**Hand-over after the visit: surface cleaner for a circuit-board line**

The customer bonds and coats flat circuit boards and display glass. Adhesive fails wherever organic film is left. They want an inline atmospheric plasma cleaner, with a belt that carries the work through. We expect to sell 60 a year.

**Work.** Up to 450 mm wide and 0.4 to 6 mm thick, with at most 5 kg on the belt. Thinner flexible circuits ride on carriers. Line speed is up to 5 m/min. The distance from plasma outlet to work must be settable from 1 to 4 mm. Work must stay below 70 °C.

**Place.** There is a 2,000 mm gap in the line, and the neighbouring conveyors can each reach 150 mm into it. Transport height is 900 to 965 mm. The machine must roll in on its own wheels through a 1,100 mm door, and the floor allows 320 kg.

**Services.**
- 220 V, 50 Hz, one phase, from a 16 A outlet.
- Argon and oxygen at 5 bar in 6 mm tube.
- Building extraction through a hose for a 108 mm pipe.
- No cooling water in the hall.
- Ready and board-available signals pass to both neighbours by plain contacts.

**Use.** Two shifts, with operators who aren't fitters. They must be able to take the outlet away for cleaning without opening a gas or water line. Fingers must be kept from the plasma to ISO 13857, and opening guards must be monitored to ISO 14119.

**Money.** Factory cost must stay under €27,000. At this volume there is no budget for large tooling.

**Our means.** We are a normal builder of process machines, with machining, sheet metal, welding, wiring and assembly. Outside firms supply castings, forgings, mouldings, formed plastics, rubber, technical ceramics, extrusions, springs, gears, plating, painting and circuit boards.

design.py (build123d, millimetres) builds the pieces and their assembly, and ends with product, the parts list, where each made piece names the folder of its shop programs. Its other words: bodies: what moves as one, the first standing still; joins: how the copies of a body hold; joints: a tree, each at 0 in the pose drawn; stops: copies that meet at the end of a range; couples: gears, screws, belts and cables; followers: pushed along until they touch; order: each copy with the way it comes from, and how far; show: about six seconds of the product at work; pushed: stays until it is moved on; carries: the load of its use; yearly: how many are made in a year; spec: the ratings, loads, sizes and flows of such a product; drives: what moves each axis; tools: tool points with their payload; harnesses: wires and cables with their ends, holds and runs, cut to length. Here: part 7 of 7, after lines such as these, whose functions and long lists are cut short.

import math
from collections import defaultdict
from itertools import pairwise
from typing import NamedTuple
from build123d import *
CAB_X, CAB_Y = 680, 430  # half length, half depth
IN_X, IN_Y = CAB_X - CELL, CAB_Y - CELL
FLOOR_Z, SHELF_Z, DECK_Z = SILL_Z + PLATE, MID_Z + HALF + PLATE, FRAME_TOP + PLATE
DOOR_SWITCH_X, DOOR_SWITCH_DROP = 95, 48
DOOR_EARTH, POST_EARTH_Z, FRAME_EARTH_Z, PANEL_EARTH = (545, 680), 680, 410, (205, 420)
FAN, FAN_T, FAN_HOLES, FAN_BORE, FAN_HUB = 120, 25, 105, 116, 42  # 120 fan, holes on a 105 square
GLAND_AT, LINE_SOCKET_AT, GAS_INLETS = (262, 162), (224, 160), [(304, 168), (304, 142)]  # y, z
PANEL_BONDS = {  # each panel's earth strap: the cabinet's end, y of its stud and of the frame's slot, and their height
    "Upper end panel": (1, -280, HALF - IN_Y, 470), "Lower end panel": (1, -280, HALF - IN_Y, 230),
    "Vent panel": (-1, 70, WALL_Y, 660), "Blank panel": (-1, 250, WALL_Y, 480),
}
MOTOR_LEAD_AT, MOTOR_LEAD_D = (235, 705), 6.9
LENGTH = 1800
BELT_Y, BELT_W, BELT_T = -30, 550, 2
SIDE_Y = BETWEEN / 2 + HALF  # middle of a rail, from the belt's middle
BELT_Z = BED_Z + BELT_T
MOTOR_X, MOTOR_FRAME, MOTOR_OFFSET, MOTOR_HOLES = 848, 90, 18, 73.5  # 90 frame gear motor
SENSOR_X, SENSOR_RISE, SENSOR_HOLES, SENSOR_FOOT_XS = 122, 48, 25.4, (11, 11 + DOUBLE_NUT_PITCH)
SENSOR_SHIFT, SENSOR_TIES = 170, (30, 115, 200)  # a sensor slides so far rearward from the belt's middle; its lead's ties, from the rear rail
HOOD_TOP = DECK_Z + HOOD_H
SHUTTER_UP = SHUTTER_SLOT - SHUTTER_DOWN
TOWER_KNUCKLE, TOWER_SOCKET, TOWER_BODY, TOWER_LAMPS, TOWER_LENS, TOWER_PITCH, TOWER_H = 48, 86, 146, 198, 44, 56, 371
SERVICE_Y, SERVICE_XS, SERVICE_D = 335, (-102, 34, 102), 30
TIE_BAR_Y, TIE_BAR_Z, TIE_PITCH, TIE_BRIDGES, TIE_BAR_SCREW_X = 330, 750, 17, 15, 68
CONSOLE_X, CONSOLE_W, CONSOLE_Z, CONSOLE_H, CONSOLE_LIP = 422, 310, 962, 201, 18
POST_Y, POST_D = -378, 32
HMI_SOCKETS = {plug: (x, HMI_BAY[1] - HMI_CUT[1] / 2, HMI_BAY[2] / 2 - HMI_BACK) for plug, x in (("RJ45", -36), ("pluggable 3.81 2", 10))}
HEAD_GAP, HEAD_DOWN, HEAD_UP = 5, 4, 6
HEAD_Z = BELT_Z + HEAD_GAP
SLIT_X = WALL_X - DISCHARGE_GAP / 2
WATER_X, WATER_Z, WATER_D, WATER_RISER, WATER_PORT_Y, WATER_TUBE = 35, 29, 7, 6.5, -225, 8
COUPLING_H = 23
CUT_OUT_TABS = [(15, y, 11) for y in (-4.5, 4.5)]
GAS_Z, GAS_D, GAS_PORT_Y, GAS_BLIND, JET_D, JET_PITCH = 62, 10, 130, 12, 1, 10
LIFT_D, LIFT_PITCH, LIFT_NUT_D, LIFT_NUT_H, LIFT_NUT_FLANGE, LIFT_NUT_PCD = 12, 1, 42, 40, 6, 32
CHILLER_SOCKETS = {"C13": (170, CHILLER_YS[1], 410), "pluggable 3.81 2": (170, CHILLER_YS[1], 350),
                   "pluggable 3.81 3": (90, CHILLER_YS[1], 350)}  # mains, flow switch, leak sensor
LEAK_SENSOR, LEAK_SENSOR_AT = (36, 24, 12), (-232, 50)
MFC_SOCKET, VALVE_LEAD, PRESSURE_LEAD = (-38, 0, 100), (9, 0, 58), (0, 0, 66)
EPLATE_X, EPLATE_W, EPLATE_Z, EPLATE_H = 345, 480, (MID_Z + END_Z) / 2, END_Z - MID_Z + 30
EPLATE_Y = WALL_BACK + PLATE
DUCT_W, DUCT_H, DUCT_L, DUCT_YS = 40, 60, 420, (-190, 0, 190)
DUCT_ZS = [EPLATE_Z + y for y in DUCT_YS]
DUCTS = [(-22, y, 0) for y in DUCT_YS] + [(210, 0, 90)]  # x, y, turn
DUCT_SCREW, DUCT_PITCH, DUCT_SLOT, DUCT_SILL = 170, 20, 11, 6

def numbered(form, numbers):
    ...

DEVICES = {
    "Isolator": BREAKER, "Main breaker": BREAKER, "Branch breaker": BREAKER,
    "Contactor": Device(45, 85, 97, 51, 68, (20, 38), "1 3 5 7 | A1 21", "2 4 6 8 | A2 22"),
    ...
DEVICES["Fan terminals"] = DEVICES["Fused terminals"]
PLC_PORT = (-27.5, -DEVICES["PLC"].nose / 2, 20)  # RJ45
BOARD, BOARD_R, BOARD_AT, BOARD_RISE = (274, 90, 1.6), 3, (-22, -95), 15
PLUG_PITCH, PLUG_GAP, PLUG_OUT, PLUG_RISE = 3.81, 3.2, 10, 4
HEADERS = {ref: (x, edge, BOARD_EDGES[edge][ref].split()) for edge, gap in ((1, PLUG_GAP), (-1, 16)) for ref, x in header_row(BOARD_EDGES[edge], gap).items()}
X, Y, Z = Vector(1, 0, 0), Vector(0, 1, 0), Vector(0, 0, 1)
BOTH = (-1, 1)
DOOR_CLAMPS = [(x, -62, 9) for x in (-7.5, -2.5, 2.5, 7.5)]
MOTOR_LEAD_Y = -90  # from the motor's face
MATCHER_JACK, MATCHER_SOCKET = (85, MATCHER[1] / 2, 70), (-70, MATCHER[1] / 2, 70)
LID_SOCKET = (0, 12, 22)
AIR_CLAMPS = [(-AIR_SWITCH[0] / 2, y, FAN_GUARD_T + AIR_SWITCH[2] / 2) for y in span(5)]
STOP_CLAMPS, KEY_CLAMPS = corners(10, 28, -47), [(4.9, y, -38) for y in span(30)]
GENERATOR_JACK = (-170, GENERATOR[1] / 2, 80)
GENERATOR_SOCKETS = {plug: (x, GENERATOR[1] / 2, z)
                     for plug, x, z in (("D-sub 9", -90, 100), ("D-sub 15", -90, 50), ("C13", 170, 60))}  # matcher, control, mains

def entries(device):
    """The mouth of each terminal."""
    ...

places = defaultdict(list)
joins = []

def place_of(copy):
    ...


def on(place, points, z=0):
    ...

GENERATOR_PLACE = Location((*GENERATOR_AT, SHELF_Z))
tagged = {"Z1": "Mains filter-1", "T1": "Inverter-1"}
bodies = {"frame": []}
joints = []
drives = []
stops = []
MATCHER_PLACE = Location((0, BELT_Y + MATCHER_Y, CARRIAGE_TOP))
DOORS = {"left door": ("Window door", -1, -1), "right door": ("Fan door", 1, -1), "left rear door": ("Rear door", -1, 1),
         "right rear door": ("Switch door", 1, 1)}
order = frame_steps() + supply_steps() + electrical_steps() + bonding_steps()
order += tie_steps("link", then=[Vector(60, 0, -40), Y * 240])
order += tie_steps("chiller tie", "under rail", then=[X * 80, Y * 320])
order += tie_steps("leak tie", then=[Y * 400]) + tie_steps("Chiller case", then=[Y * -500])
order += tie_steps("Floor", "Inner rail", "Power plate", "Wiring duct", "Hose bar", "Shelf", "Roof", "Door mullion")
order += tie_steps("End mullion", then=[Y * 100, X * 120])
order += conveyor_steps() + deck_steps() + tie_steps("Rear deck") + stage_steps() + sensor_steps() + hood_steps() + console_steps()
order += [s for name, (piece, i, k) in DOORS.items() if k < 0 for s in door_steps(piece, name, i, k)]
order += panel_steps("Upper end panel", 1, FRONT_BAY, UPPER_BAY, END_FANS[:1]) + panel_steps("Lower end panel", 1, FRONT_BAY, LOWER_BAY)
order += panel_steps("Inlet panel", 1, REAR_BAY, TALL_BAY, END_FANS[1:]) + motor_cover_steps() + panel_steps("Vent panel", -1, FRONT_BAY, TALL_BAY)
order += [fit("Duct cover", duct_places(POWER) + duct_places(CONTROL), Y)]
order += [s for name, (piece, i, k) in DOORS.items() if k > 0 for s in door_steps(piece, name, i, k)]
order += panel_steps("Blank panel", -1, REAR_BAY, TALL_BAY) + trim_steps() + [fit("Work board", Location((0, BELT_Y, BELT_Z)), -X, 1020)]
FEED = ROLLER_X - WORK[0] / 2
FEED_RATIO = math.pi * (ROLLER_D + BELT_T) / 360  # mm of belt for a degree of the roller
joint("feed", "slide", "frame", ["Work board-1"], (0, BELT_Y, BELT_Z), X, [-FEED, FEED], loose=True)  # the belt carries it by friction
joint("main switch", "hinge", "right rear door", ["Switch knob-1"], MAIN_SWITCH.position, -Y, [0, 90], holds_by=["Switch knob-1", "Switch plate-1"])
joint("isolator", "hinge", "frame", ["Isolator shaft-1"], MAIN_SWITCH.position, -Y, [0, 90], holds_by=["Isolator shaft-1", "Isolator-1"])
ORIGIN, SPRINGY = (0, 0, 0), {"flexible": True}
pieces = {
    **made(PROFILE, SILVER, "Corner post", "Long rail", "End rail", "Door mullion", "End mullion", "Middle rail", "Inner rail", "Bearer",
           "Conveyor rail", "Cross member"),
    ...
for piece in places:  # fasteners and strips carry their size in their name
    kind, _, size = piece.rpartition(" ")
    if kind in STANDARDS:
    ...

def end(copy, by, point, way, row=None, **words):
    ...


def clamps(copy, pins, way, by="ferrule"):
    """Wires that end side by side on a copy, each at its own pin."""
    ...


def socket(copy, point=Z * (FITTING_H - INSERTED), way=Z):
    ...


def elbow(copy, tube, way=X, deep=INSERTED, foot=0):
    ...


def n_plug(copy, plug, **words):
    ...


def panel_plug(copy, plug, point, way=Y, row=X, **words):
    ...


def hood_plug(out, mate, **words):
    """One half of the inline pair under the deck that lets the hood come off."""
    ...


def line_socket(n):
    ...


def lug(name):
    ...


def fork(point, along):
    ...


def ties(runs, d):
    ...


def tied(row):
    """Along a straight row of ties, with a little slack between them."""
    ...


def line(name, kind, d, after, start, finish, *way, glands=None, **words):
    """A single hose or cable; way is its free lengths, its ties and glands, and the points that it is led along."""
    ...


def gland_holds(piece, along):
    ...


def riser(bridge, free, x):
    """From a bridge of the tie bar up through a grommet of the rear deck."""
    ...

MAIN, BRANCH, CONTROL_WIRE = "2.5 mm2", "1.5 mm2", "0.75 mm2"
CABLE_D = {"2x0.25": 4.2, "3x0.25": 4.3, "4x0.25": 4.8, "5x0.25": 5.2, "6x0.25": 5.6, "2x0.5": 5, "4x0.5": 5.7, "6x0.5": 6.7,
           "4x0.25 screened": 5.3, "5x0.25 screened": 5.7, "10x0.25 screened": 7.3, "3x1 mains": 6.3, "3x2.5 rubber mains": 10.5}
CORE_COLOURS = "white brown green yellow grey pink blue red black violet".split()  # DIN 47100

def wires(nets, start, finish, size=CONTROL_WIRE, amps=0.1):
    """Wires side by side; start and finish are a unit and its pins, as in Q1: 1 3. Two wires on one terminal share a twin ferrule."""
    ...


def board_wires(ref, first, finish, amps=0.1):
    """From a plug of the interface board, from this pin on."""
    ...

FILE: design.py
DUCT_XS, RISER_XS = ([i * EPLATE_X - DUCTS[k][0] for i in BOTH] for k in (0, -1))
SLOT_XS = [x + k for x in DUCT_XS for k in range((DUCT_PITCH - DUCT_L) // 2, DUCT_L // 2, DUCT_PITCH)]
MOUTHS = {"inlet mouth": (DUCT_XS[1] + DUCT_L / 2, DUCT_ZS[0]), "lower mouth": (DUCT_XS[0] + DUCT_L / 2, DUCT_ZS[0]),
          "middle mouth": (DUCT_XS[0] + DUCT_L / 2, DUCT_ZS[1])}
CROSSING = [(x, DUCT_ZS[2]) for x in (80, 0, -100)]  # out of one plate's duct, by a tie, into the other's
FERRULE, RJ45_OUT, TAIL, WIRE_BEND, CABLE_BEND = 5, 22, 150, 5, 24


def duct_slot(point):
    return min(SLOT_XS, key=lambda x: abs(x - point.X)), min(DUCT_ZS, key=lambda z: abs(z - point.Z))


def duct_at(x, z):
    sizes = {"Wiring duct": (DUCT_L, DUCT_W), "Riser duct": (DUCT_W, DUCT_L)}
    return next((f"{piece}-{k + 1}" for piece, (wide, high) in sizes.items() for k, place in enumerate(places[piece])
                 if abs(x - place.position.X) <= wide / 2 and abs(z - place.position.Z) <= high / 2), None)

def cabinet_ends(pins):
    """Gathers the terminals of a unit by the slot that faces them. Gives the ends, where their wires start, and each terminal's name within its end."""
    ends, starts, renamed, groups = {}, {}, {}, defaultdict(dict)
    for tag, _, pin in (name.partition(".") for name in pins):
        if tag in HEADERS:
            x, edge, _ = HEADERS[tag]
            ends[tag] = {"board": "Interface board-1", "ref": tag, "keyed": "coding pins", "fitted_in_place": True}
            starts[tag] = on(place_of("Interface board-1"), [(x, edge * (BOARD[1] / 2 + PLUG_OUT), BOARD[2] + PLUG_RISE)])[0]
        elif tag == "PLC port":
            ends[tag] = panel_plug(tagged["A1"], "RJ45", PLC_PORT, -Y)
            starts[tag] = ends[tag]["at"] + ends[tag]["out"] * RJ45_OUT
        elif tag in tagged:
            mouth = entries(DEVICES[tagged[tag].rpartition("-")[0]])[pin]
            groups[tag, duct_slot(on(place_of(tagged[tag]), [mouth])[0]), pin == "PE'"][pin] = mouth
    for (tag, *_), mouths in groups.items():
        name = f"{tag} {' '.join(mouths)}"
        ends[name] = clamps(tagged[tag], mouths, Y * math.copysign(1, [*mouths.values()][0].Y))
        starts[name] = ends[name]["at"] + ends[name]["out"] * FERRULE
        renamed |= {f"{tag}.{pin}": f"{name}.{pin}" for pin in mouths}
    return ends, starts, renamed


def duct_links(stations):
    """The stretches of duct that join these places. Each row leads to its riser, and the top row goes on across both plates."""
    known, ways = {*stations, *CROSSING, *((x, z) for x in RISER_XS for z in DUCT_ZS)}, []
    for way in ([station] for station in stations):
        while way[-1] != (RISER_XS[0], DUCT_ZS[-1]):
            x, z = way[-1]
            way.append((x, DUCT_ZS[DUCT_ZS.index(z) + 1]) if x in RISER_XS and z < DUCT_ZS[-1] else max(s for s in known if s[1] == z and s[0] < x))
        ways.append(set(pairwise(way)))
    return sorted(set.union(*ways) - set.intersection(*ways))


def dressed(start, path, finish, radius, cover):
    """A run that is bent by hand on this radius at its points, and the duct that most of it lies in. Short tails are bare wires."""
    legs = [((a + b) / 2, (b - a).length) for a, b in pairwise(path)]
    long = sum(size for _, size in legs)
    if long < TAIL:
        radius, cover = WIRE_BEND, None
    turns = [math.radians((b - a).get_angle(c - b)) for (a, b), (_, c) in pairwise(pairwise(path))]
    run = {"via": [start, round(long - radius * sum(2 * math.tan(turn / 2) - turn for turn in turns)), *path[1:-1], finish], "dressed": True,
           **({"cover": cover} if cover else {})}
    shares = defaultdict(float)
    for middle, size in legs:
        shares[duct_at(middle.X, middle.Z)] += size / long
    return run | {"in": duct for duct, share in shares.items() if duct and share > 0.7}


def ducted(lane, conductors, mouth=None, way=0, jackets=(), radius=WIRE_BEND, cover=None):
    """What lies in the ducts: each wire goes straight into the nearest slot, and on along a lane.

    lane: how far from the duct's middle, and how high above the plate.
    conductors: one without a size stands for a ready-made cable.
    mouth: the duct's open end that they leave by.
    jackets: the units at whose slots a cable's jacket ends. It comes from way along x; its earth core goes two slots further, to let go last.
    """
    ends, starts, renamed = cabinet_ends(pin for wire in conductors for pin in wire[1:3])
    slots = {name: duct_slot(start - X * way * 2 * DUCT_PITCH * name.endswith("PE'")) for name, start in starts.items()}
    names = {MOUTHS[mouth]: mouth} if mouth else {}
    for unit in jackets:
        x, z = max((slots[renamed.get(a, a).rpartition(".")[0]] for _, a, b, *_ in conductors if b.startswith(unit + " jacket")),
                   key=lambda slot: way * slot[0])
        names = {(x + way * DUCT_PITCH, z): unit + " jacket"} | names
    near = defaultdict(list)
    for a, b in [*slots.items(), *duct_links([*slots.values(), *names])]:
        near[a].append(b)
        near[b].append(a)
    link = ties([["link"]], 9) if CROSSING[1] in near else {}

    def points(stop):
        if stop == CROSSING[1]:
            return [link["link"]["at"]]
        if stop not in starts:
            return [Vector(stop[0] + lane[0] * (stop[0] in RISER_XS), EPLATE_Y + lane[1], stop[1] + lane[0])]
        start, (x, z) = starts[stop], slots[stop]
        return [start] if math.isclose(x, start.X) else [start, Vector(x, start.Y, z + math.copysign(DUCT_W / 2, start.Z - z))]

    names |= {stop: f"duct {DUCT_ZS.index(stop[1]) + 1} at {stop[0]}" for stop in near if len(near[stop]) > 2} | {CROSSING[1]: name for name in link}
    holds = {name: fork(points(stop)[0], Z if stop[0] in RISER_XS else X) for stop, name in names.items()} | link
    ends |= {unit + " jacket": {"by": "strip", **holds.pop(unit + " jacket")} for unit in jackets}
    names, runs = {name: name for name in starts} | names, []
    for path in ([first, second] for first in names for second in near[first]):
        while path[-1] not in names:
            path += [stop for stop in near[path[-1]] if stop != path[-2]]
        if [*names].index(path[0]) < [*names].index(path[-1]):
            start, finish = names[path[0]], names[path[-1]]
            bend = CABLE_BEND if start.endswith("jacket") else radius
            runs.append(dressed(start, [p for stop in path[:-1] for p in points(stop)] + points(path[-1])[::-1], finish, bend, cover))
    return {"ends": ends, "holds": holds, "runs": runs,
            "wires": [[net, renamed.get(a, a), renamed.get(b, b), *rest] for net, a, b, *rest in conductors if rest]}


def cores_of(kind, conductors):
    """These conductors in the size and the colours of a cable's cores."""
    colours = [wire[3].split()[-1] for wire in conductors] if "mains" in kind else CORE_COLOURS
    return [[*wire[:3], f"{kind.split()[0]} mm2 {colour}", wire[4]] for wire, colour in zip(conductors, colours)]


def jacketed(*cables):
    """Each cable is its kind and its conductors. At a unit in the cabinet its jacket ends, and tails go on to the terminals.

    Gives the cables, and the tails by their jacket's unit.
    """
    laid, tails = [], defaultdict(list)
    for kind, conductors in cables:
        cores, sides = cores_of(kind, conductors), []
        for side in (1, 2):
            unit, pins = cores[0][side].partition(".")[0], [core[side].partition(".")[2] for core in cores]
            if unit in tagged or unit in HEADERS:
                pins = [str(len(tails[unit]) + k + 1) for k in range(len(cores))]
                tails[unit] += [[core[0], core[side], f"{unit} jacket.{pin}", *core[3:]] for core, pin in zip(cores, pins)]
                unit += " jacket"
            sides.append((unit, pins))
        size, ((start, first), (finish, second)) = f"{len(cores)}x{kind}", sides
        laid.append({"kind": size + " cable", "d": CABLE_D[size], "from": start, "to": finish,
                     "cores": [[core[0], a, b, core[3].split()[-1], core[4]] for core, a, b in zip(cores, first, second)]})
    return laid, tails


def ducted_cables(lane, way, *cables, mouth=None, singles=()):
    laid, tails = jacketed(*cables)
    return {**ducted(lane, [*sum(tails.values(), []), *singles], mouth, way, tails), "cables": laid}


def outside(ends, *runs, cover=None, d=6, holds=None):
    """What goes on from the ducts, d across at its ties."""
    return {"ends": ends, "holds": ties(runs, d) | (holds or {}), "runs": [{"via": run, "cover": cover} if cover else run for run in runs]}


def loom(name, after, *parts):
    return {"name": name, "after": after, **{word: {k: v for part in parts for k, v in part.get(word, {}).items()} for word in ("ends", "holds")},
            **{word: [entry for part in parts for entry in part.get(word, [])] for word in ("runs", "wires", "cables")}}


def circuit(name, lane, *conductors, cover=None):
    """Single wires that stay in the ducts."""
    return loom(name, "@control plate", ducted(lane, sum(conductors, []), cover=cover))


def unit_cord(name, terminals, lane, plug, amps, *way):
    return loom(name, "@control plate", ducted_cables(lane, -1, ("1 mains", wires("L N PE", terminals + ": L' N' PE'", "plug: 1 2 3", amps=amps))),
                outside({"plug": plug}, [terminals + " jacket", *way, "plug"], d=6.3))


def fan_leads(name, after, lane, ways, *runs, **words):
    """ways: for each fan's number, the side of its frame that the leads leave by."""
    ends = {f"fan {n}": end(f"Fan frame-{n}", "lead", way * (FAN / 2 - 0.2) + Z * FAN_T / 2, way) for n, way in ways.items()}
    return loom(name, after, ducted_cables(lane, 1, *[("0.25", wires("+24V 0V", f"X4: +{n} -{n}", f"fan {n}: 1 2", amps=0.16)) for n in ways]),
                outside(ends, *runs, **words))


WATER_HOSE, GAS_HOSE = "PU hose 8x5.5", ("PTFE hose 6x4", 6)
LOOM_X, RF_X, MAINS_Y, MAINS_Z = SERVICE_XS[0], SERVICE_XS[-1], *GLAND_AT
CONTACTS = "11", "12", "21", "22"  # two contacts that open for a stop
REED_CONTACTS = "13", "14", "23", "24"  # two contacts that a shut guard closes
MFC_PINS = "7 4 3 2 8"  # D-sub 9: supply, 0 V, set value, flow, signal ground; every screen lies on its plug's shell
GAS_LEADS = {f"{gas} {part}": (f"{piece}-{n}", point)
             for part, piece, point in (("valve", "Gas valve", VALVE_LEAD), ("pressure", "Pressure switch", PRESSURE_LEAD))
             for n, gas in ((1, "argon"), (2, "oxygen"))}

water_ends = {f"{name} {n}": elbow(f"{piece}-{n}", WATER_TUBE, foot=foot)
              for name, piece, foot in (("head", "Water coupling", COUPLING_H), ("chiller", "Water elbow", 0)) for n in (1, 2)}
hoses = [
    loom("Water hoses", "@bridge",  # through the front deck and down the chiller's side, over the drip tray: no water enters the electrical compartment
         {"cables": [{"kind": WATER_HOSE, "d": WATER_TUBE, "from": f"chiller {n}", "to": f"head {n}"} for n in (1, 2)]},
         outside(water_ends, ["head 1", 175, (-WATER_X, -352, 926), "Hose gland-1", 290, (-45, -358, 740), "water 1"],
                 ["head 2", 175, (WATER_X, -352, 926), "Hose gland-2", 320, (5, -358, 735), "water 1"], ["water 1", 165, "water 2", 185, "water 3"],
                 ["water 3", 200, (-68, 30, 335), "chiller 1"], ["water 3", 250, (-56, 30, 305), "chiller 2"], d=2 * WATER_TUBE, holds=gland_holds("Hose gland", Z))),
    line("Argon feed", *GAS_HOSE, "@inlet panel", socket("Gas bulkhead-1", -6 * Z, -Z), socket("Gas fitting-2"), 150, *tied("argon"), 141),
    line("Oxygen feed", *GAS_HOSE, "@inlet panel", socket("Gas bulkhead-2", -6 * Z, -Z), socket("Gas fitting-3"),
         97, "inlet", 100, *tied("oxygen"), 144),
    line("Process gas", *GAS_HOSE, "@bridge", socket("Gas fitting-1"), elbow("Gas tee-1", 6, -X, 0),
         133, *tied("gas"), 185, "rail gas", 260, "bar gas", 275, *riser(13, 432, RF_X - 7), (95, 290, 918), (90, 170, 932), (65, 108, 932)),
    line("Gas link", *GAS_HOSE, "@bridge", elbow("Gas tee-1", 6, X, 0), elbow("Gas elbow-1", 6), 360, (-70, 78, 932), (-85, BELT_Y, 932), (-70, -138, 932)),
]

mains_harnesses = [
    loom("Mains cord", "@inlet panel", ducted_cables((2, 25), 1, ("2.5 rubber mains", wires("L N PE", "supply: 1 2 3", "X1: L' N' PE'", amps=11))),
         outside({"supply": {"by": "open", "at": (CAB_X - 380, MAINS_Y - 130, 5), "out": X}},
                 ["supply", 560, (CAB_X - 200, MAINS_Y - 130, 35), (CAB_X - 30, MAINS_Y - 105, 60), (CAB_X + 45, MAINS_Y - 60, 88),
                  (CAB_X + 65, MAINS_Y - 20, 135), "gland", 180, "mains", 90, "X1 jacket"], d=10.5,
                 holds={"gland": {"by": "Cable gland-1", "at": (CAB_X + 9, MAINS_Y, MAINS_Z), "along": -X}})),
    circuit("Inlet wiring", (-6, 16), wires("L N", "X1: L N", "Q1: 2 4", MAIN, 11), wires("PE", "X1: PE", "XE: 1", MAIN)),
    circuit("Isolator link", (4, 28), wires("L_ON N_ON", "Q1: 1 3", "Q2: 1 3", MAIN, 11)),
    circuit("Filter feed", (-8, 14), wires("L_FUSED N_FUSED", "Q2: 2 4", "Z1: L N", MAIN, 11), wires("PE", "XE: 2", "Z1: PE", MAIN)),
    circuit("Breaker bus", (0, 18), wires("L_BUS N_BUS", "Z1: L' N'", "F3: 1 3", MAIN, 11), wires("L_BUS N_BUS", "F3: 1 3", "F2: 1 3", MAIN, 8.2),
            wires("L_BUS N_BUS", "F2: 1 3", "F1: 1 3", MAIN, 5)),
    circuit("Generator circuit", (6, 26), wires("L_1 N_1", "F1: 2 4", "K1: 1 3", BRANCH, 5), wires("L_RF N_RF", "K1: 2 4", "X2: L N", BRANCH, 5)),
    circuit("Chiller circuit", (2, 12), wires("L_2 N_2", "F2: 2 4", "X3: L N", BRANCH, 3.2)),
    circuit("Drive circuit", (-3, 34), wires("L_3 N_3", "F3: 2 4", "G1: L N", BRANCH, 0.7), wires("L_3 N_3", "F3: 2 4", "K1: 5 7", BRANCH, 0.8),
            wires("L_BELT N_BELT", "K1: 6 8", "T1: L N", BRANCH, 0.8), wires("PE", "XE: 3", "T1: PE", MAIN)),
    unit_cord("Generator cord", "X2", (-6, 36), panel_plug("RF generator-1", "C13", GENERATOR_SOCKETS["C13"]), 5,
              535, (115, 218, 323), (50, 172, 322), *tied("cord"), 150),
    unit_cord("Chiller cord", "X3", (4, 46), panel_plug("Chiller case-1", "C13", CHILLER_SOCKETS["C13"]), 3.2,
              465, (115, 228, 333), (40, 200, 330), "chiller rail", 130, "chiller tie", 120),
    line("RF cable", "coax RG393", 9.9, "@bridge", n_plug("RF generator-1", "N plug-1"), n_plug("Matcher-1", "N plug-2", fitted_in_place=True),
         235, (110, 55, 525), "hose bar 13", 300, (95, 290, 620), *riser(14, 325, RF_X + 4), (96, 286, 930)),
    line("Motor cable", "4x0.75 screened cable", MOTOR_LEAD_D, "@inlet panel", end("Gear motor case-1", "lead", (2 - MOTOR_FRAME / 2, MOTOR_LEAD_Y, 0), -X),
         clamps("Inverter-1", {pin: entries(DEVICES["Inverter"])[pin] for pin in ("U", "V", "W", "E")}, -Y),
         20, "Motor gland-1", 110, "Motor gland-2", 213, (625, 205, 660), "motor", 370, (615, 195, 380), (580, 200, 305),
         *tied("plate"), 101, "finger", 105,
         glands=gland_holds("Motor gland", -X),
         cores=[["U", "1", "U", "brown", 0.3], ["V", "2", "V", "black", 0.3], ["W", "3", "W", "grey", 0.3], ["PE", "4", "E", "green-yellow"]]),
    loom("Frame earth", "@inlet panel", ducted((6, 40), wires("PE", "XE: 7", "frame: 1", MAIN) + wires("PE", "XE: 8", "inlet panel: 1", MAIN), "inlet mouth"),
         outside({name: lug(name) for name in ("frame", "inlet panel")}, ["inlet mouth", 145, "earth tie", 120, (633, 338, 360), "frame"],
                 ["inlet mouth", 145, (655, 215, 350), "inlet panel"])),
    *[loom(f"{name.capitalize()} strap", "@" + name,
           outside({"door": lug(name), "post": lug(name + " post")}, ["door", 340, (i * 570, k * 380, POST_EARTH_Z - 155), "post"]),
           {"wires": wires("PE", "post: 1", "door: 1", MAIN + " flex")}) for name, (_, i, k) in DOORS.items()],
    *[loom(f"{piece} strap", "@" + piece.lower(),
           outside({"panel": lug(piece.lower()), "post": lug(piece.lower() + " post")}, ["panel", 210, (i * IN_X, (stud + slot) / 2, z - 95), "post"]),
           {"wires": wires("PE", "post: 1", "panel: 1", MAIN + " flex")}) for piece, (i, stud, slot, z) in PANEL_BONDS.items()],
]

control_harnesses = [
    circuit("Fan supply", (-12, 42), wires("+24V_RAW 0V", "G1: +1 -1", "X4: F 0", amps=0.8)),
    circuit("Returns", (7, 42), wires("0V>PE", "X4: -6", "X2: PE"), wires("0V", "X4: -7", "K1: A2")),
    circuit("Plate link", (9, 50), wires("+24V_RAW 0V", "G1: +2 -2", "X5: F 0", amps=2.4), wires("PE", "XE: 4", "XF: 1", MAIN),
            wires("COIL", "K2: 24", "K1: A1"), wires("RESET", "A1: Q8", "K1: 22"), wires("DROPPED", "K1: 21", "K2: S34"),
            wires("SAFE", "K2: 14", "T1: STO"), wires("BELT_RUNS", "T1: RUNS", "A1: I9"), cover="spiral"),
    circuit("PLC supply", (-5, 45), wires("0V +24V 0V", "X5: -7 +8 -8", "A1: 1M L+ M", amps=0.5), wires("PE", "XF: 2", "A1: PE", BRANCH),
            wires("+24V 0V", "X5: +9 -9", "A2: L+ M"), wires("+24V 0V", "X5: +10 -10", "A3: L+ M")),
    circuit("Output supply", (7, 44), wires("+24V 0V", "X5: +2 -2", "A1: 3L 3M", amps=0.5)),
    circuit("Safety supply", (5, 36), wires("+24V 0V +24V +24V", "X5: +6 -6 +7 +7", "K2: A1 A2 13 23", amps=0.4), wires("IS_SAFE", "K2: Y32", "A1: I8")),
    circuit("Safety circuit", (10, 30), wires("+24V>24V_IN 0V", "X5: +1 -1", "J5: 1 2", amps=1.1), board_wires("J5", 3, "K2: 14 S11 S12 S21 S22")),
    circuit("PLC outputs", (0, 40), board_wires("J6", 1, "A1: " + numbered("Q{}", [*range(7), 9]))),
    loom("PLC inputs", "@control plate",
         ducted_cables((0, 20), -1, ("0.25", board_wires("J7", 1, "A1: I0 I1 I2 I3")), ("0.25", board_wires("J7", 5, "A1: I4 I5 I6 I7 I10")))),
    loom("Analogue wiring", "@control plate",
         ducted_cables((0, 28), -1, ("0.25 screened", board_wires("J8", 7, "A3: I0 I1 IM") + board_wires("J8", 3, "A2: I0 I1")),
         singles=board_wires("J8", 1, "A2: Q0 Q1") + board_wires("J8", 5, "A2: QM") + board_wires("J8", 6, "A3: Q0") + wires("AGND", "A3: IM", "A2: IM"))),
    loom("Inverter control", "@control plate", ducted_cables((0, 52), -1,
         ("0.25 screened", wires("0V", "X5: -3", "T1: COM") + wires("SPEED AGND", "A3: Q1 QM", "T1: AI GND") + wires("RUN", "A1: Q7", "T1: RUN")))),
]

fan_harnesses = [
    fan_leads("Door fans", "@right door", (-11, 14), {1: Y, 2: Y},
              ["fan 1", 95, *tied("door"), 455, (550, -385, 270), (555, -360, 170), "corner", 140, *tied("floor"),
               315, (612, 200, 210), (590, 196, 315), "X4 jacket"],
              ["fan 2", 85, "door 3"]),
    fan_leads("Generator fan", "@upper end panel", (10, 14), {3: X}, ["fan 3", 90, "end fan", 145, "mullion", 150, (577, 196, 338), "X4 jacket"]),
    fan_leads("Cabinet fans", "@inlet panel", (0, 11), {4: -Y, 5: Y},
              ["fan 5", 50, "upper fan", 80, "fans"],
              ["fan 4", 50, "lower fan", 51, "fans", 140, "duct tie", 54, "X4 jacket"], d=8, holds={"fans": fork((635, 250, 412), -2 * X - Z)}),
]

console_ends = {
    "panel": panel_plug("Touch panel-1", "pluggable 3.81 2", HMI_SOCKETS["pluggable 3.81 2"], -Y),
    "panel port": panel_plug("Touch panel-1", "RJ45", HMI_SOCKETS["RJ45"], -Y),
    "stop": clamps("Stop contacts-1", dict(zip(CONTACTS, STOP_CLAMPS)), -Z),
    "key": clamps("Key switch contacts-1", dict(zip(("13", "14"), KEY_CLAMPS)), X),
    "buttons": {"by": "strip", **fork((340, -356, 1005), Z - X)},
    **{f"switch {n}": clamps(f"Door switch-{n}", dict(zip(REED_CONTACTS, DOOR_CLAMPS)), -Y) for n in (1, 2, 3, 4)},
}
door_chain = [
    wires("DOOR1 DOOR2", "J2: 1 3", "switch 1: 13 23"),
    *[wires(f"DOOR1_{n} DOOR2_{n}", f"switch {n}: 14 24", f"switch {n + 1}: 13 23") for n in (1, 2, 3)],
    wires("LID1 LID2", "J2: 2 4", "switch 4: 14 24"),
]
console_loom = loom(  # under the roof, past the door switches and up the console's post
    "Console loom", "@console",
    ducted((-11, 29), [["LAN", "PLC port", "panel port"]], "middle mouth", radius=CABLE_BEND),
    {"cables": [{"kind": "Cat6 patch cable", "d": 5, "from": "PLC port", "to": "panel port"}]},
    ducted_cables((-8, 16), 1, *[("0.5", pair) for pair in door_chain], mouth="middle mouth"),
    ducted_cables((-8, 23), 1, ("0.5", board_wires("J1", 1, "panel: 1 2", 0.25)), ("0.5", board_wires("J1", 3, "buttons: 1 2 3 4 5 6")), mouth="middle mouth"),
    {"wires": cores_of("0.5", wires("STOP1 DOOR1 STOP2 DOOR2", "buttons: 1 2 3 4", "stop: 11 12 21 22") + wires("+24V KEY", "buttons: 5 6", "key: 13 14"))},
    outside(console_ends, ["console", 110, "panel"], ["console", 82, "panel port"], ["console", 115, (412, POST_Y, 985), (380, -365, 986), "buttons"],
            ["buttons", 53, "stop"], ["buttons", 108, (348, -362, 1065), "key"], holds={"console": fork((CONSOLE_X, POST_Y - 4, 955), Z)}),
    outside({}, ["roof 3", 69, "switch tie", 145, (-DOOR_SWITCH_X, -340, 730), "switch 1"], ["front 1", 145, (DOOR_SWITCH_X, -330, 730), "switch 2"],
            ["lintel", 315, (-50, 290, 715), (0, 365, 670), "rear"], *[["rear", 125, f"switch {n}"] for n in (3, 4)], d=10),
    outside({}, ["middle mouth", 255, (-70, 196, 620), "lintel", 105, *tied("roof"), 150, *tied("front"),
                 365, (400, -310, 735), (CONSOLE_X, -368, 765), (CONSOLE_X, -374, 830), (CONSOLE_X, POST_Y, 900), "console"], cover="braid", d=14),
)

stage_ends = {
    "lid": end("Lid switch-1", "M8 4", LID_SOCKET, Y),
    "entry": end("Part sensor-1", "lead", (-15.5, -4, 5.4), -X),
    "exit": end("Part sensor-2", "lead", (15.5, -4, 5.4), X),
    "cut-out": clamps("Cut-out-1", dict(zip("12", CUT_OUT_TABS)), X, "spade 4.8"),
    "carriage": lug("carriage"),
}
stage_holds = {
    "stage": fork((LOOM_X + 4, SERVICE_Y, DECK_Z + 12), Z),
    **{f"{side} {n}": {"tie": side.capitalize() + " bracket-1", **fork((i * (SENSOR_X + 4), BELT_Y + SIDE_Y - y, DECK_Z + SENSOR_RISE), Y)}
       for i, side in ((-1, "entry"), (1, "exit")) for n, y in enumerate(SENSOR_TIES, 1)},
}
stage_pins = {1: "lid: 1 2 3 4", 5: "entry: 1 2 3", 8: "exit: 1 2 3", 11: "cut-out: 1 2"}
stage_loom = loom(  # up through the rear deck to the sensors, the head and the lid switch
    "Stage loom", "@exit bracket",
    ducted((12, 12), wires("PE", "XF: 5", "carriage: 1", MAIN + " flex"), "middle mouth"),
    ducted_cables((7, 16), 1, *[("0.25", board_wires("J3", pin, finish)) for pin, finish in stage_pins.items()], mouth="middle mouth"),
    outside(stage_ends,
            ["stage", 120, (-126, 295, 900), "entry 1", 86, "entry 2", 86, "entry 3", 86, "entry"],
            ["entry 1", 160, (-118, 215, 930), (-105, 255, 968), "carriage"],
            ["entry 1", 145, (-129, 212, 914), (-112, 165, 920), "cut-out"],
            ["stage", 125, (-70, 312, 885), *tied("deck"), 130, (126, 295, 890), "exit 1", 86, "exit 2", 86, "exit 3", 86, "exit"],
            ["stage", 335, (-80, 340, 1000), (-20, 300, 1105), *tied("bridge"), 150, (-36, BELT_Y, 1122), "lid tie", 105, "lid"], d=5, holds=stage_holds),
    outside({}, ["middle mouth", 285, (-85, 270, 600), *riser(2, 116, LOOM_X + 4), "stage"], cover="braid", d=12),
)

hood_leads = loom(  # come off with the hood
    "Hood leads", "Tower foot-1",
    {"cables": jacketed(("0.25", wires("RED AMBER GREEN 0V", "plug: 1 2 3 4", "tower: 1 2 3 4")),
                        ("0.25", wires("COOL PERMIT", "plug: 5 6", "exhaust: 1 2")))[0],
     "wires": wires("PE PE", "plug: 7 8", "hood: 1 1")},
    outside({"plug": hood_plug(Z, "Hood loom.plug", after="@hood"), "tower": end("Tower foot-1", "lead", ORIGIN, -Z),
             "exhaust": clamps("Air flow switch-1", dict(zip("12", AIR_CLAMPS)), -X), "hood": lug("hood")},
            ["plug", 140, (LOOM_X - 6, SERVICE_Y - 3, DECK_Z), *tied("hood"), 105, "hood top", 78, "tower"],
            ["hood top", 115, "exhaust tie", 60, "exhaust"], ["hood 1", 140, "hood earth", 47, "hood"], d=9),
)
hood_loom = loom(
    "Hood loom", "@hood",
    ducted((-5, 48), wires("PE PE", "XF: 6 6", "plug: 7 8"), "middle mouth"),
    ducted_cables((-9, 44), 1, ("0.25", board_wires("J4", 1, "plug: 1 2 3 4 5 6")), mouth="middle mouth"),
    outside({"plug": hood_plug(-Z, "Hood leads.plug")}, ["middle mouth", 285, (-95, 290, 600), "bar 1", 41, "plug"]),
)

unit_cables = [
    line("Matcher cable", "9x0.14 screened cable", 6, "@bridge",
         panel_plug("RF generator-1", "D-sub 9", GENERATOR_SOCKETS["D-sub 9"]), panel_plug("Matcher-1", "D-sub 9", MATCHER_SOCKET, fitted_in_place=True),
         325, (150, 90, 450), (40, 100, 530), "hose bar 9", 300, (TIE_PITCH, 290, 620), *riser(9, 380, SERVICE_XS[1] - 4), (-25, 325, 985), amps=1),
    loom("Generator control", "@control plate",
         ducted_cables((-8, 20), 1, ("0.25 screened", board_wires("J9", 1, "generator: " + numbered("{}", range(1, 11))))),
         outside({"generator": panel_plug("RF generator-1", "D-sub 15", GENERATOR_SOCKETS["D-sub 15"])},
                 ["J9 jacket", 145, (-113, 202, 321), "rail top", 125, "shelf corner", 100, "generator tie", 135, "generator"], d=7.3)),
    loom("Flow switch lead", "@control plate",
         ducted_cables((8, 14), 1, ("0.25", board_wires("J13", 1, "chiller: 1 2"))),
         outside({"chiller": panel_plug("Chiller case-1", "pluggable 3.81 2", CHILLER_SOCKETS["pluggable 3.81 2"])},
                 ["J13 jacket", 455, (-113, 196, 336), (-85, 165, 345), "chiller"])),
    line("Leak sensor lead", "3x0.25 cable", CABLE_D["3x0.25"], "@bridge", end("Leak sensor-1", "lead", Z * LEAK_SENSOR[2], Z),
         panel_plug("Chiller case-1", "pluggable 3.81 3", CHILLER_SOCKETS["pluggable 3.81 3"]), 110, "leak tie", 165, (LEAK_SENSOR_AT[0], 85, 325),
         cores=[["+24V", "1", "1", "brown", 0.02], ["0V", "2", "2", "blue", 0.02], ["DRY", "3", "3", "black", 0.01]]),
    loom("Upstream lead", "@vent panel", ducted_cables((0, 30), -1, ("0.5", board_wires("J15", 1, "socket: 1 2 3 4"))),
         outside({"socket": line_socket(2)}, ["J15 jacket", 195, (-580, 208, 328), "upstream", 175, "socket"])),
]

gas_loom_ends = {
    **{name: end(copy, "lead", point, Z) for name, (copy, point) in GAS_LEADS.items()},
    "socket": line_socket(1),
    **{gas: panel_plug(f"{gas} flow controller-1", "D-sub 9", MFC_SOCKET, -X, Z, keyed="by its length") for gas in ("Argon", "Oxygen")},
}
gas_loom = loom(  # under the shelf to the gas plate, and along the rail to the line socket
    "Gas and line loom", "@inlet panel",
    *[ducted_cables((k, 30), 1, ("0.25 screened", board_wires(ref, 1, f"{gas}: {MFC_PINS}", 0.25)), mouth="lower mouth")
      for ref, gas, k in (("J10", "Argon", 4), ("J11", "Oxygen", -4))],
    ducted_cables((0, 45), 1, ("0.5", board_wires("J14", 1, "socket: 1 2 3 4")), mouth="lower mouth"),
    ducted_cables((0, 36), 1, *[("0.25", board_wires("J12", 2 * k + 1, name + ": 1 2", 0.17)) for k, name in enumerate(GAS_LEADS)], mouth="lower mouth"),
    outside(gas_loom_ends, ["under rail", 125, *tied("line"), 135, "socket tie", 105, "socket"],
            ["shelf 2", 145, "Oxygen"], ["shelf 3", 145, "Argon"], *[["valves 2", 172 if name.endswith("valve") else 138, name] for name in GAS_LEADS]),
    outside({}, ["lower mouth", 87, "chase", 96, "under rail", 145, *tied("shelf"), 110, *tied("valves")], cover="braid", d=14),
)

ROLLER_TORQUE, ROLLER_SPEED = 7, 222  # N m and degrees a second: 101 mm/s

product = {
    "name": "Wide-width atmospheric plasma cleaner",
    "yearly": 60,
    "pieces": pieces,
    "bodies": bodies,
    "joins": joins,
    "joints": joints,
    "stops": stops,
    "couples": [
        {"follows": "motor", "drive": "drive roller", "between": ["Pulley-1", "Pulley-2"], "belt": "Toothed belt-1"},
        {"follows": "tail roller", "drive": "drive roller", "between": ["Roller tube-2", "Roller tube-1"], "belt": "Belt-1"},
        *[{"follows": f"idler {n}", "drive": "drive roller", "between": [f"Idler tube-{n}", "Roller tube-1"], "belt": "Belt-1", "crossed": True} for n in (1, 2)],
        {"follows": "head", "drive": "height knob", "ratio": LIFT_PITCH / 360, "between": ["Lift nut-1", "Lift screw-1"]},
    ],
    "followers": [{"joint": "isolator", "between": ["Isolator shaft-1", "Switch knob-1"], "pushed": True}],
    "drives": [
        {"joint": "drive roller", "by": ["Gear motor case-1", "Gear motor shaft-1"], "rated": ROLLER_TORQUE, "peak": 10, "speed": ROLLER_SPEED, "brake": False},
        *drives,
    ],
    "tools": [{"on": "Belt-1", "at": [0, BELT_Y, BELT_Z], "payload_kg": 5}, {"on": "Nozzle plate-1", "at": [SLIT_X, BELT_Y, HEAD_Z], "payload_kg": 0}],
    "carries": [{"on": ["Slider bed-1"], "newtons": 50}],
    "order": order,
    # Supply: 220 V 50 Hz, one phase, 11 A, by the mains cord to terminals X1, isolator Q1 (the main switch), 16 A breaker Q2 and filter Z1.
    #   F1, C10: contactor K1, X2, RF generator, 5 A. Its 600 W go by the RF cable to the matcher, strap and electrode.
    #   F2, C10: X3, chiller, 3.2 A. It cools on after a stop; the leak sensor in the drip tray, on its stop input, halts the pump.
    #   F3, C10: power supply G1, 0.7 A; K1, inverter T1, and by 4 x 0.75 screened the gear motor, 3 x 220 V 0.3 A; T1's overload trip is set to that.
    #   Earth: every PE terminal bites on its rail. XE and XF bond frame, inlet panel, hood and carriage; each door and each other panel has a strap to the frame.
    #   The teeth of the anchors and slot nuts cut through the anodising, and so bond posts, outer rails and earth plates to each other.
    # Supply: 24 V 4.2 A from G1, with 0V earthed, through electronic fuses: 1 A to X4 (five fans, 0.8 A) and 3 A to X5 (the controls, 2.4 A).
    #   Each limits at 1.1 times its rating and then trips, so a short draws 3.5 or 4.1 A in all, and G1 keeps the other branch up.
    #   Safety relay K2: emergency stop, four door switches and lid switch in two channels; it drops K1, gas valves and RF permit,
    #   and by a second contact takes the torque off T1, should K1 weld.
    #   RF permit: K2, the argon pressure switch behind its valve, the chiller's flow switch, the head's cut-out and the exhaust's air flow switch, in series.
    #   PLC A1: key switch, two part sensors, pressure switches, RF permit and both line sockets in; valves, RF, light tower, inverter and both sockets out.
    #   It calls for a board only with the plasma on and the next machine ready, and offers it from the exit sensor on.
    #   It keeps RF on only while T1 reports that it runs, and drops RF when a part is late at the exit sensor, as when the belt slips.
    #   Analogue modules A2 and A3: set and read both flow controllers and the RF power, and set the belt speed.
    "harnesses": [*hoses, *mains_harnesses, *control_harnesses, *fan_harnesses, console_loom, stage_loom, hood_leads, hood_loom, *unit_cables, gas_loom],
    "show": [
        {"move": {"main switch": 90, "height clamp": 180, "key switch": 90, "entry shutter": SHUTTER_UP, "exit shutter": SHUTTER_UP}, "seconds": 0.4},
        {"move": {"height knob": 5 * 360, "feed": -FEED, "drive roller": -FEED / FEED_RATIO}, "seconds": 0.9},
        {"move": {"height knob": 0, "entry shutter": 0, "exit shutter": 0}, "seconds": 0.5},
        {"move": {"height clamp": 0}, "seconds": 0.2},
        {"light": True, "seconds": 0.2},
        {"move": {"feed": FEED, "drive roller": FEED / FEED_RATIO, **{d["joint"]: 3600 for d in drives}}, "seconds": 3, "steady": True},
        {"move": {"main switch": 0, "key switch": 0, "left door handle": 35, "right door handle": 35}, "seconds": 0.2},
        {"move": {"left door latch": 90, "right door latch": 90}, "seconds": 0.3},
        {"move": {"left door": 100, "right door": 100}, "seconds": 1},
    ],
    "spec": {
        "size": [LENGTH, None, HOOD_TOP + TOWER_H],
        "grams": 280000,
        "volts": 220, "watts": 2500, "bar": 5, "range_c": [25, 35], "rpm": 37,
        "wetted": ["Head wall-1", "Electrode wall-1", "Gas distributor-1", "Nozzle plate-1", "Dielectric-1", "Feed bush-1", "O-ring-1", "Mixing block-1"],
        "flows": [
            {"of": "water", "bar": 2, "bore": 5,
             **{mouth: elbow(f"Water coupling-{n}", WATER_TUBE, deep=2, foot=COUPLING_H)["at"] for mouth, n in (("in", 1), ("out", 2))}},
            {"of": "argon", "bar": 5, "in": socket("Gas fitting-2")["at"], "out": socket("Gas fitting-1")["at"], "bore": 4},
            {"of": "argon", "bar": 0.1, "in": elbow("Gas elbow-1", 6)["at"], "out": [SLIT_X, BELT_Y - GAS_PORT_Y, HEAD_Z + 1]},
        ],
        "work": [{"drive": "height knob", "by": "hand", "out": "head", "travel": HEAD_DOWN + HEAD_UP, "newtons": 160}],
        # At 600 W and 50 slm each wall gives 250 W to 2 l/min of water at 25 C. The gas, 155 C in the gap, leaves the slit at about 55 C.
        "hot": {"Electrode-1": 45},
        "meets": ["Ar", "O2 plasma"],
        "mates": [
            ["RF generator-1", "N jack", on(GENERATOR_PLACE, [GENERATOR_JACK])[0] + Y * 18, Y],
            ["Matcher-1", "N jack", on(MATCHER_PLACE, [MATCHER_JACK])[0] + Y * 18, Y],
            ["Argon flow controller-1", "MFC foot"], ["Oxygen flow controller-1", "MFC foot"],
        ],
    },
}
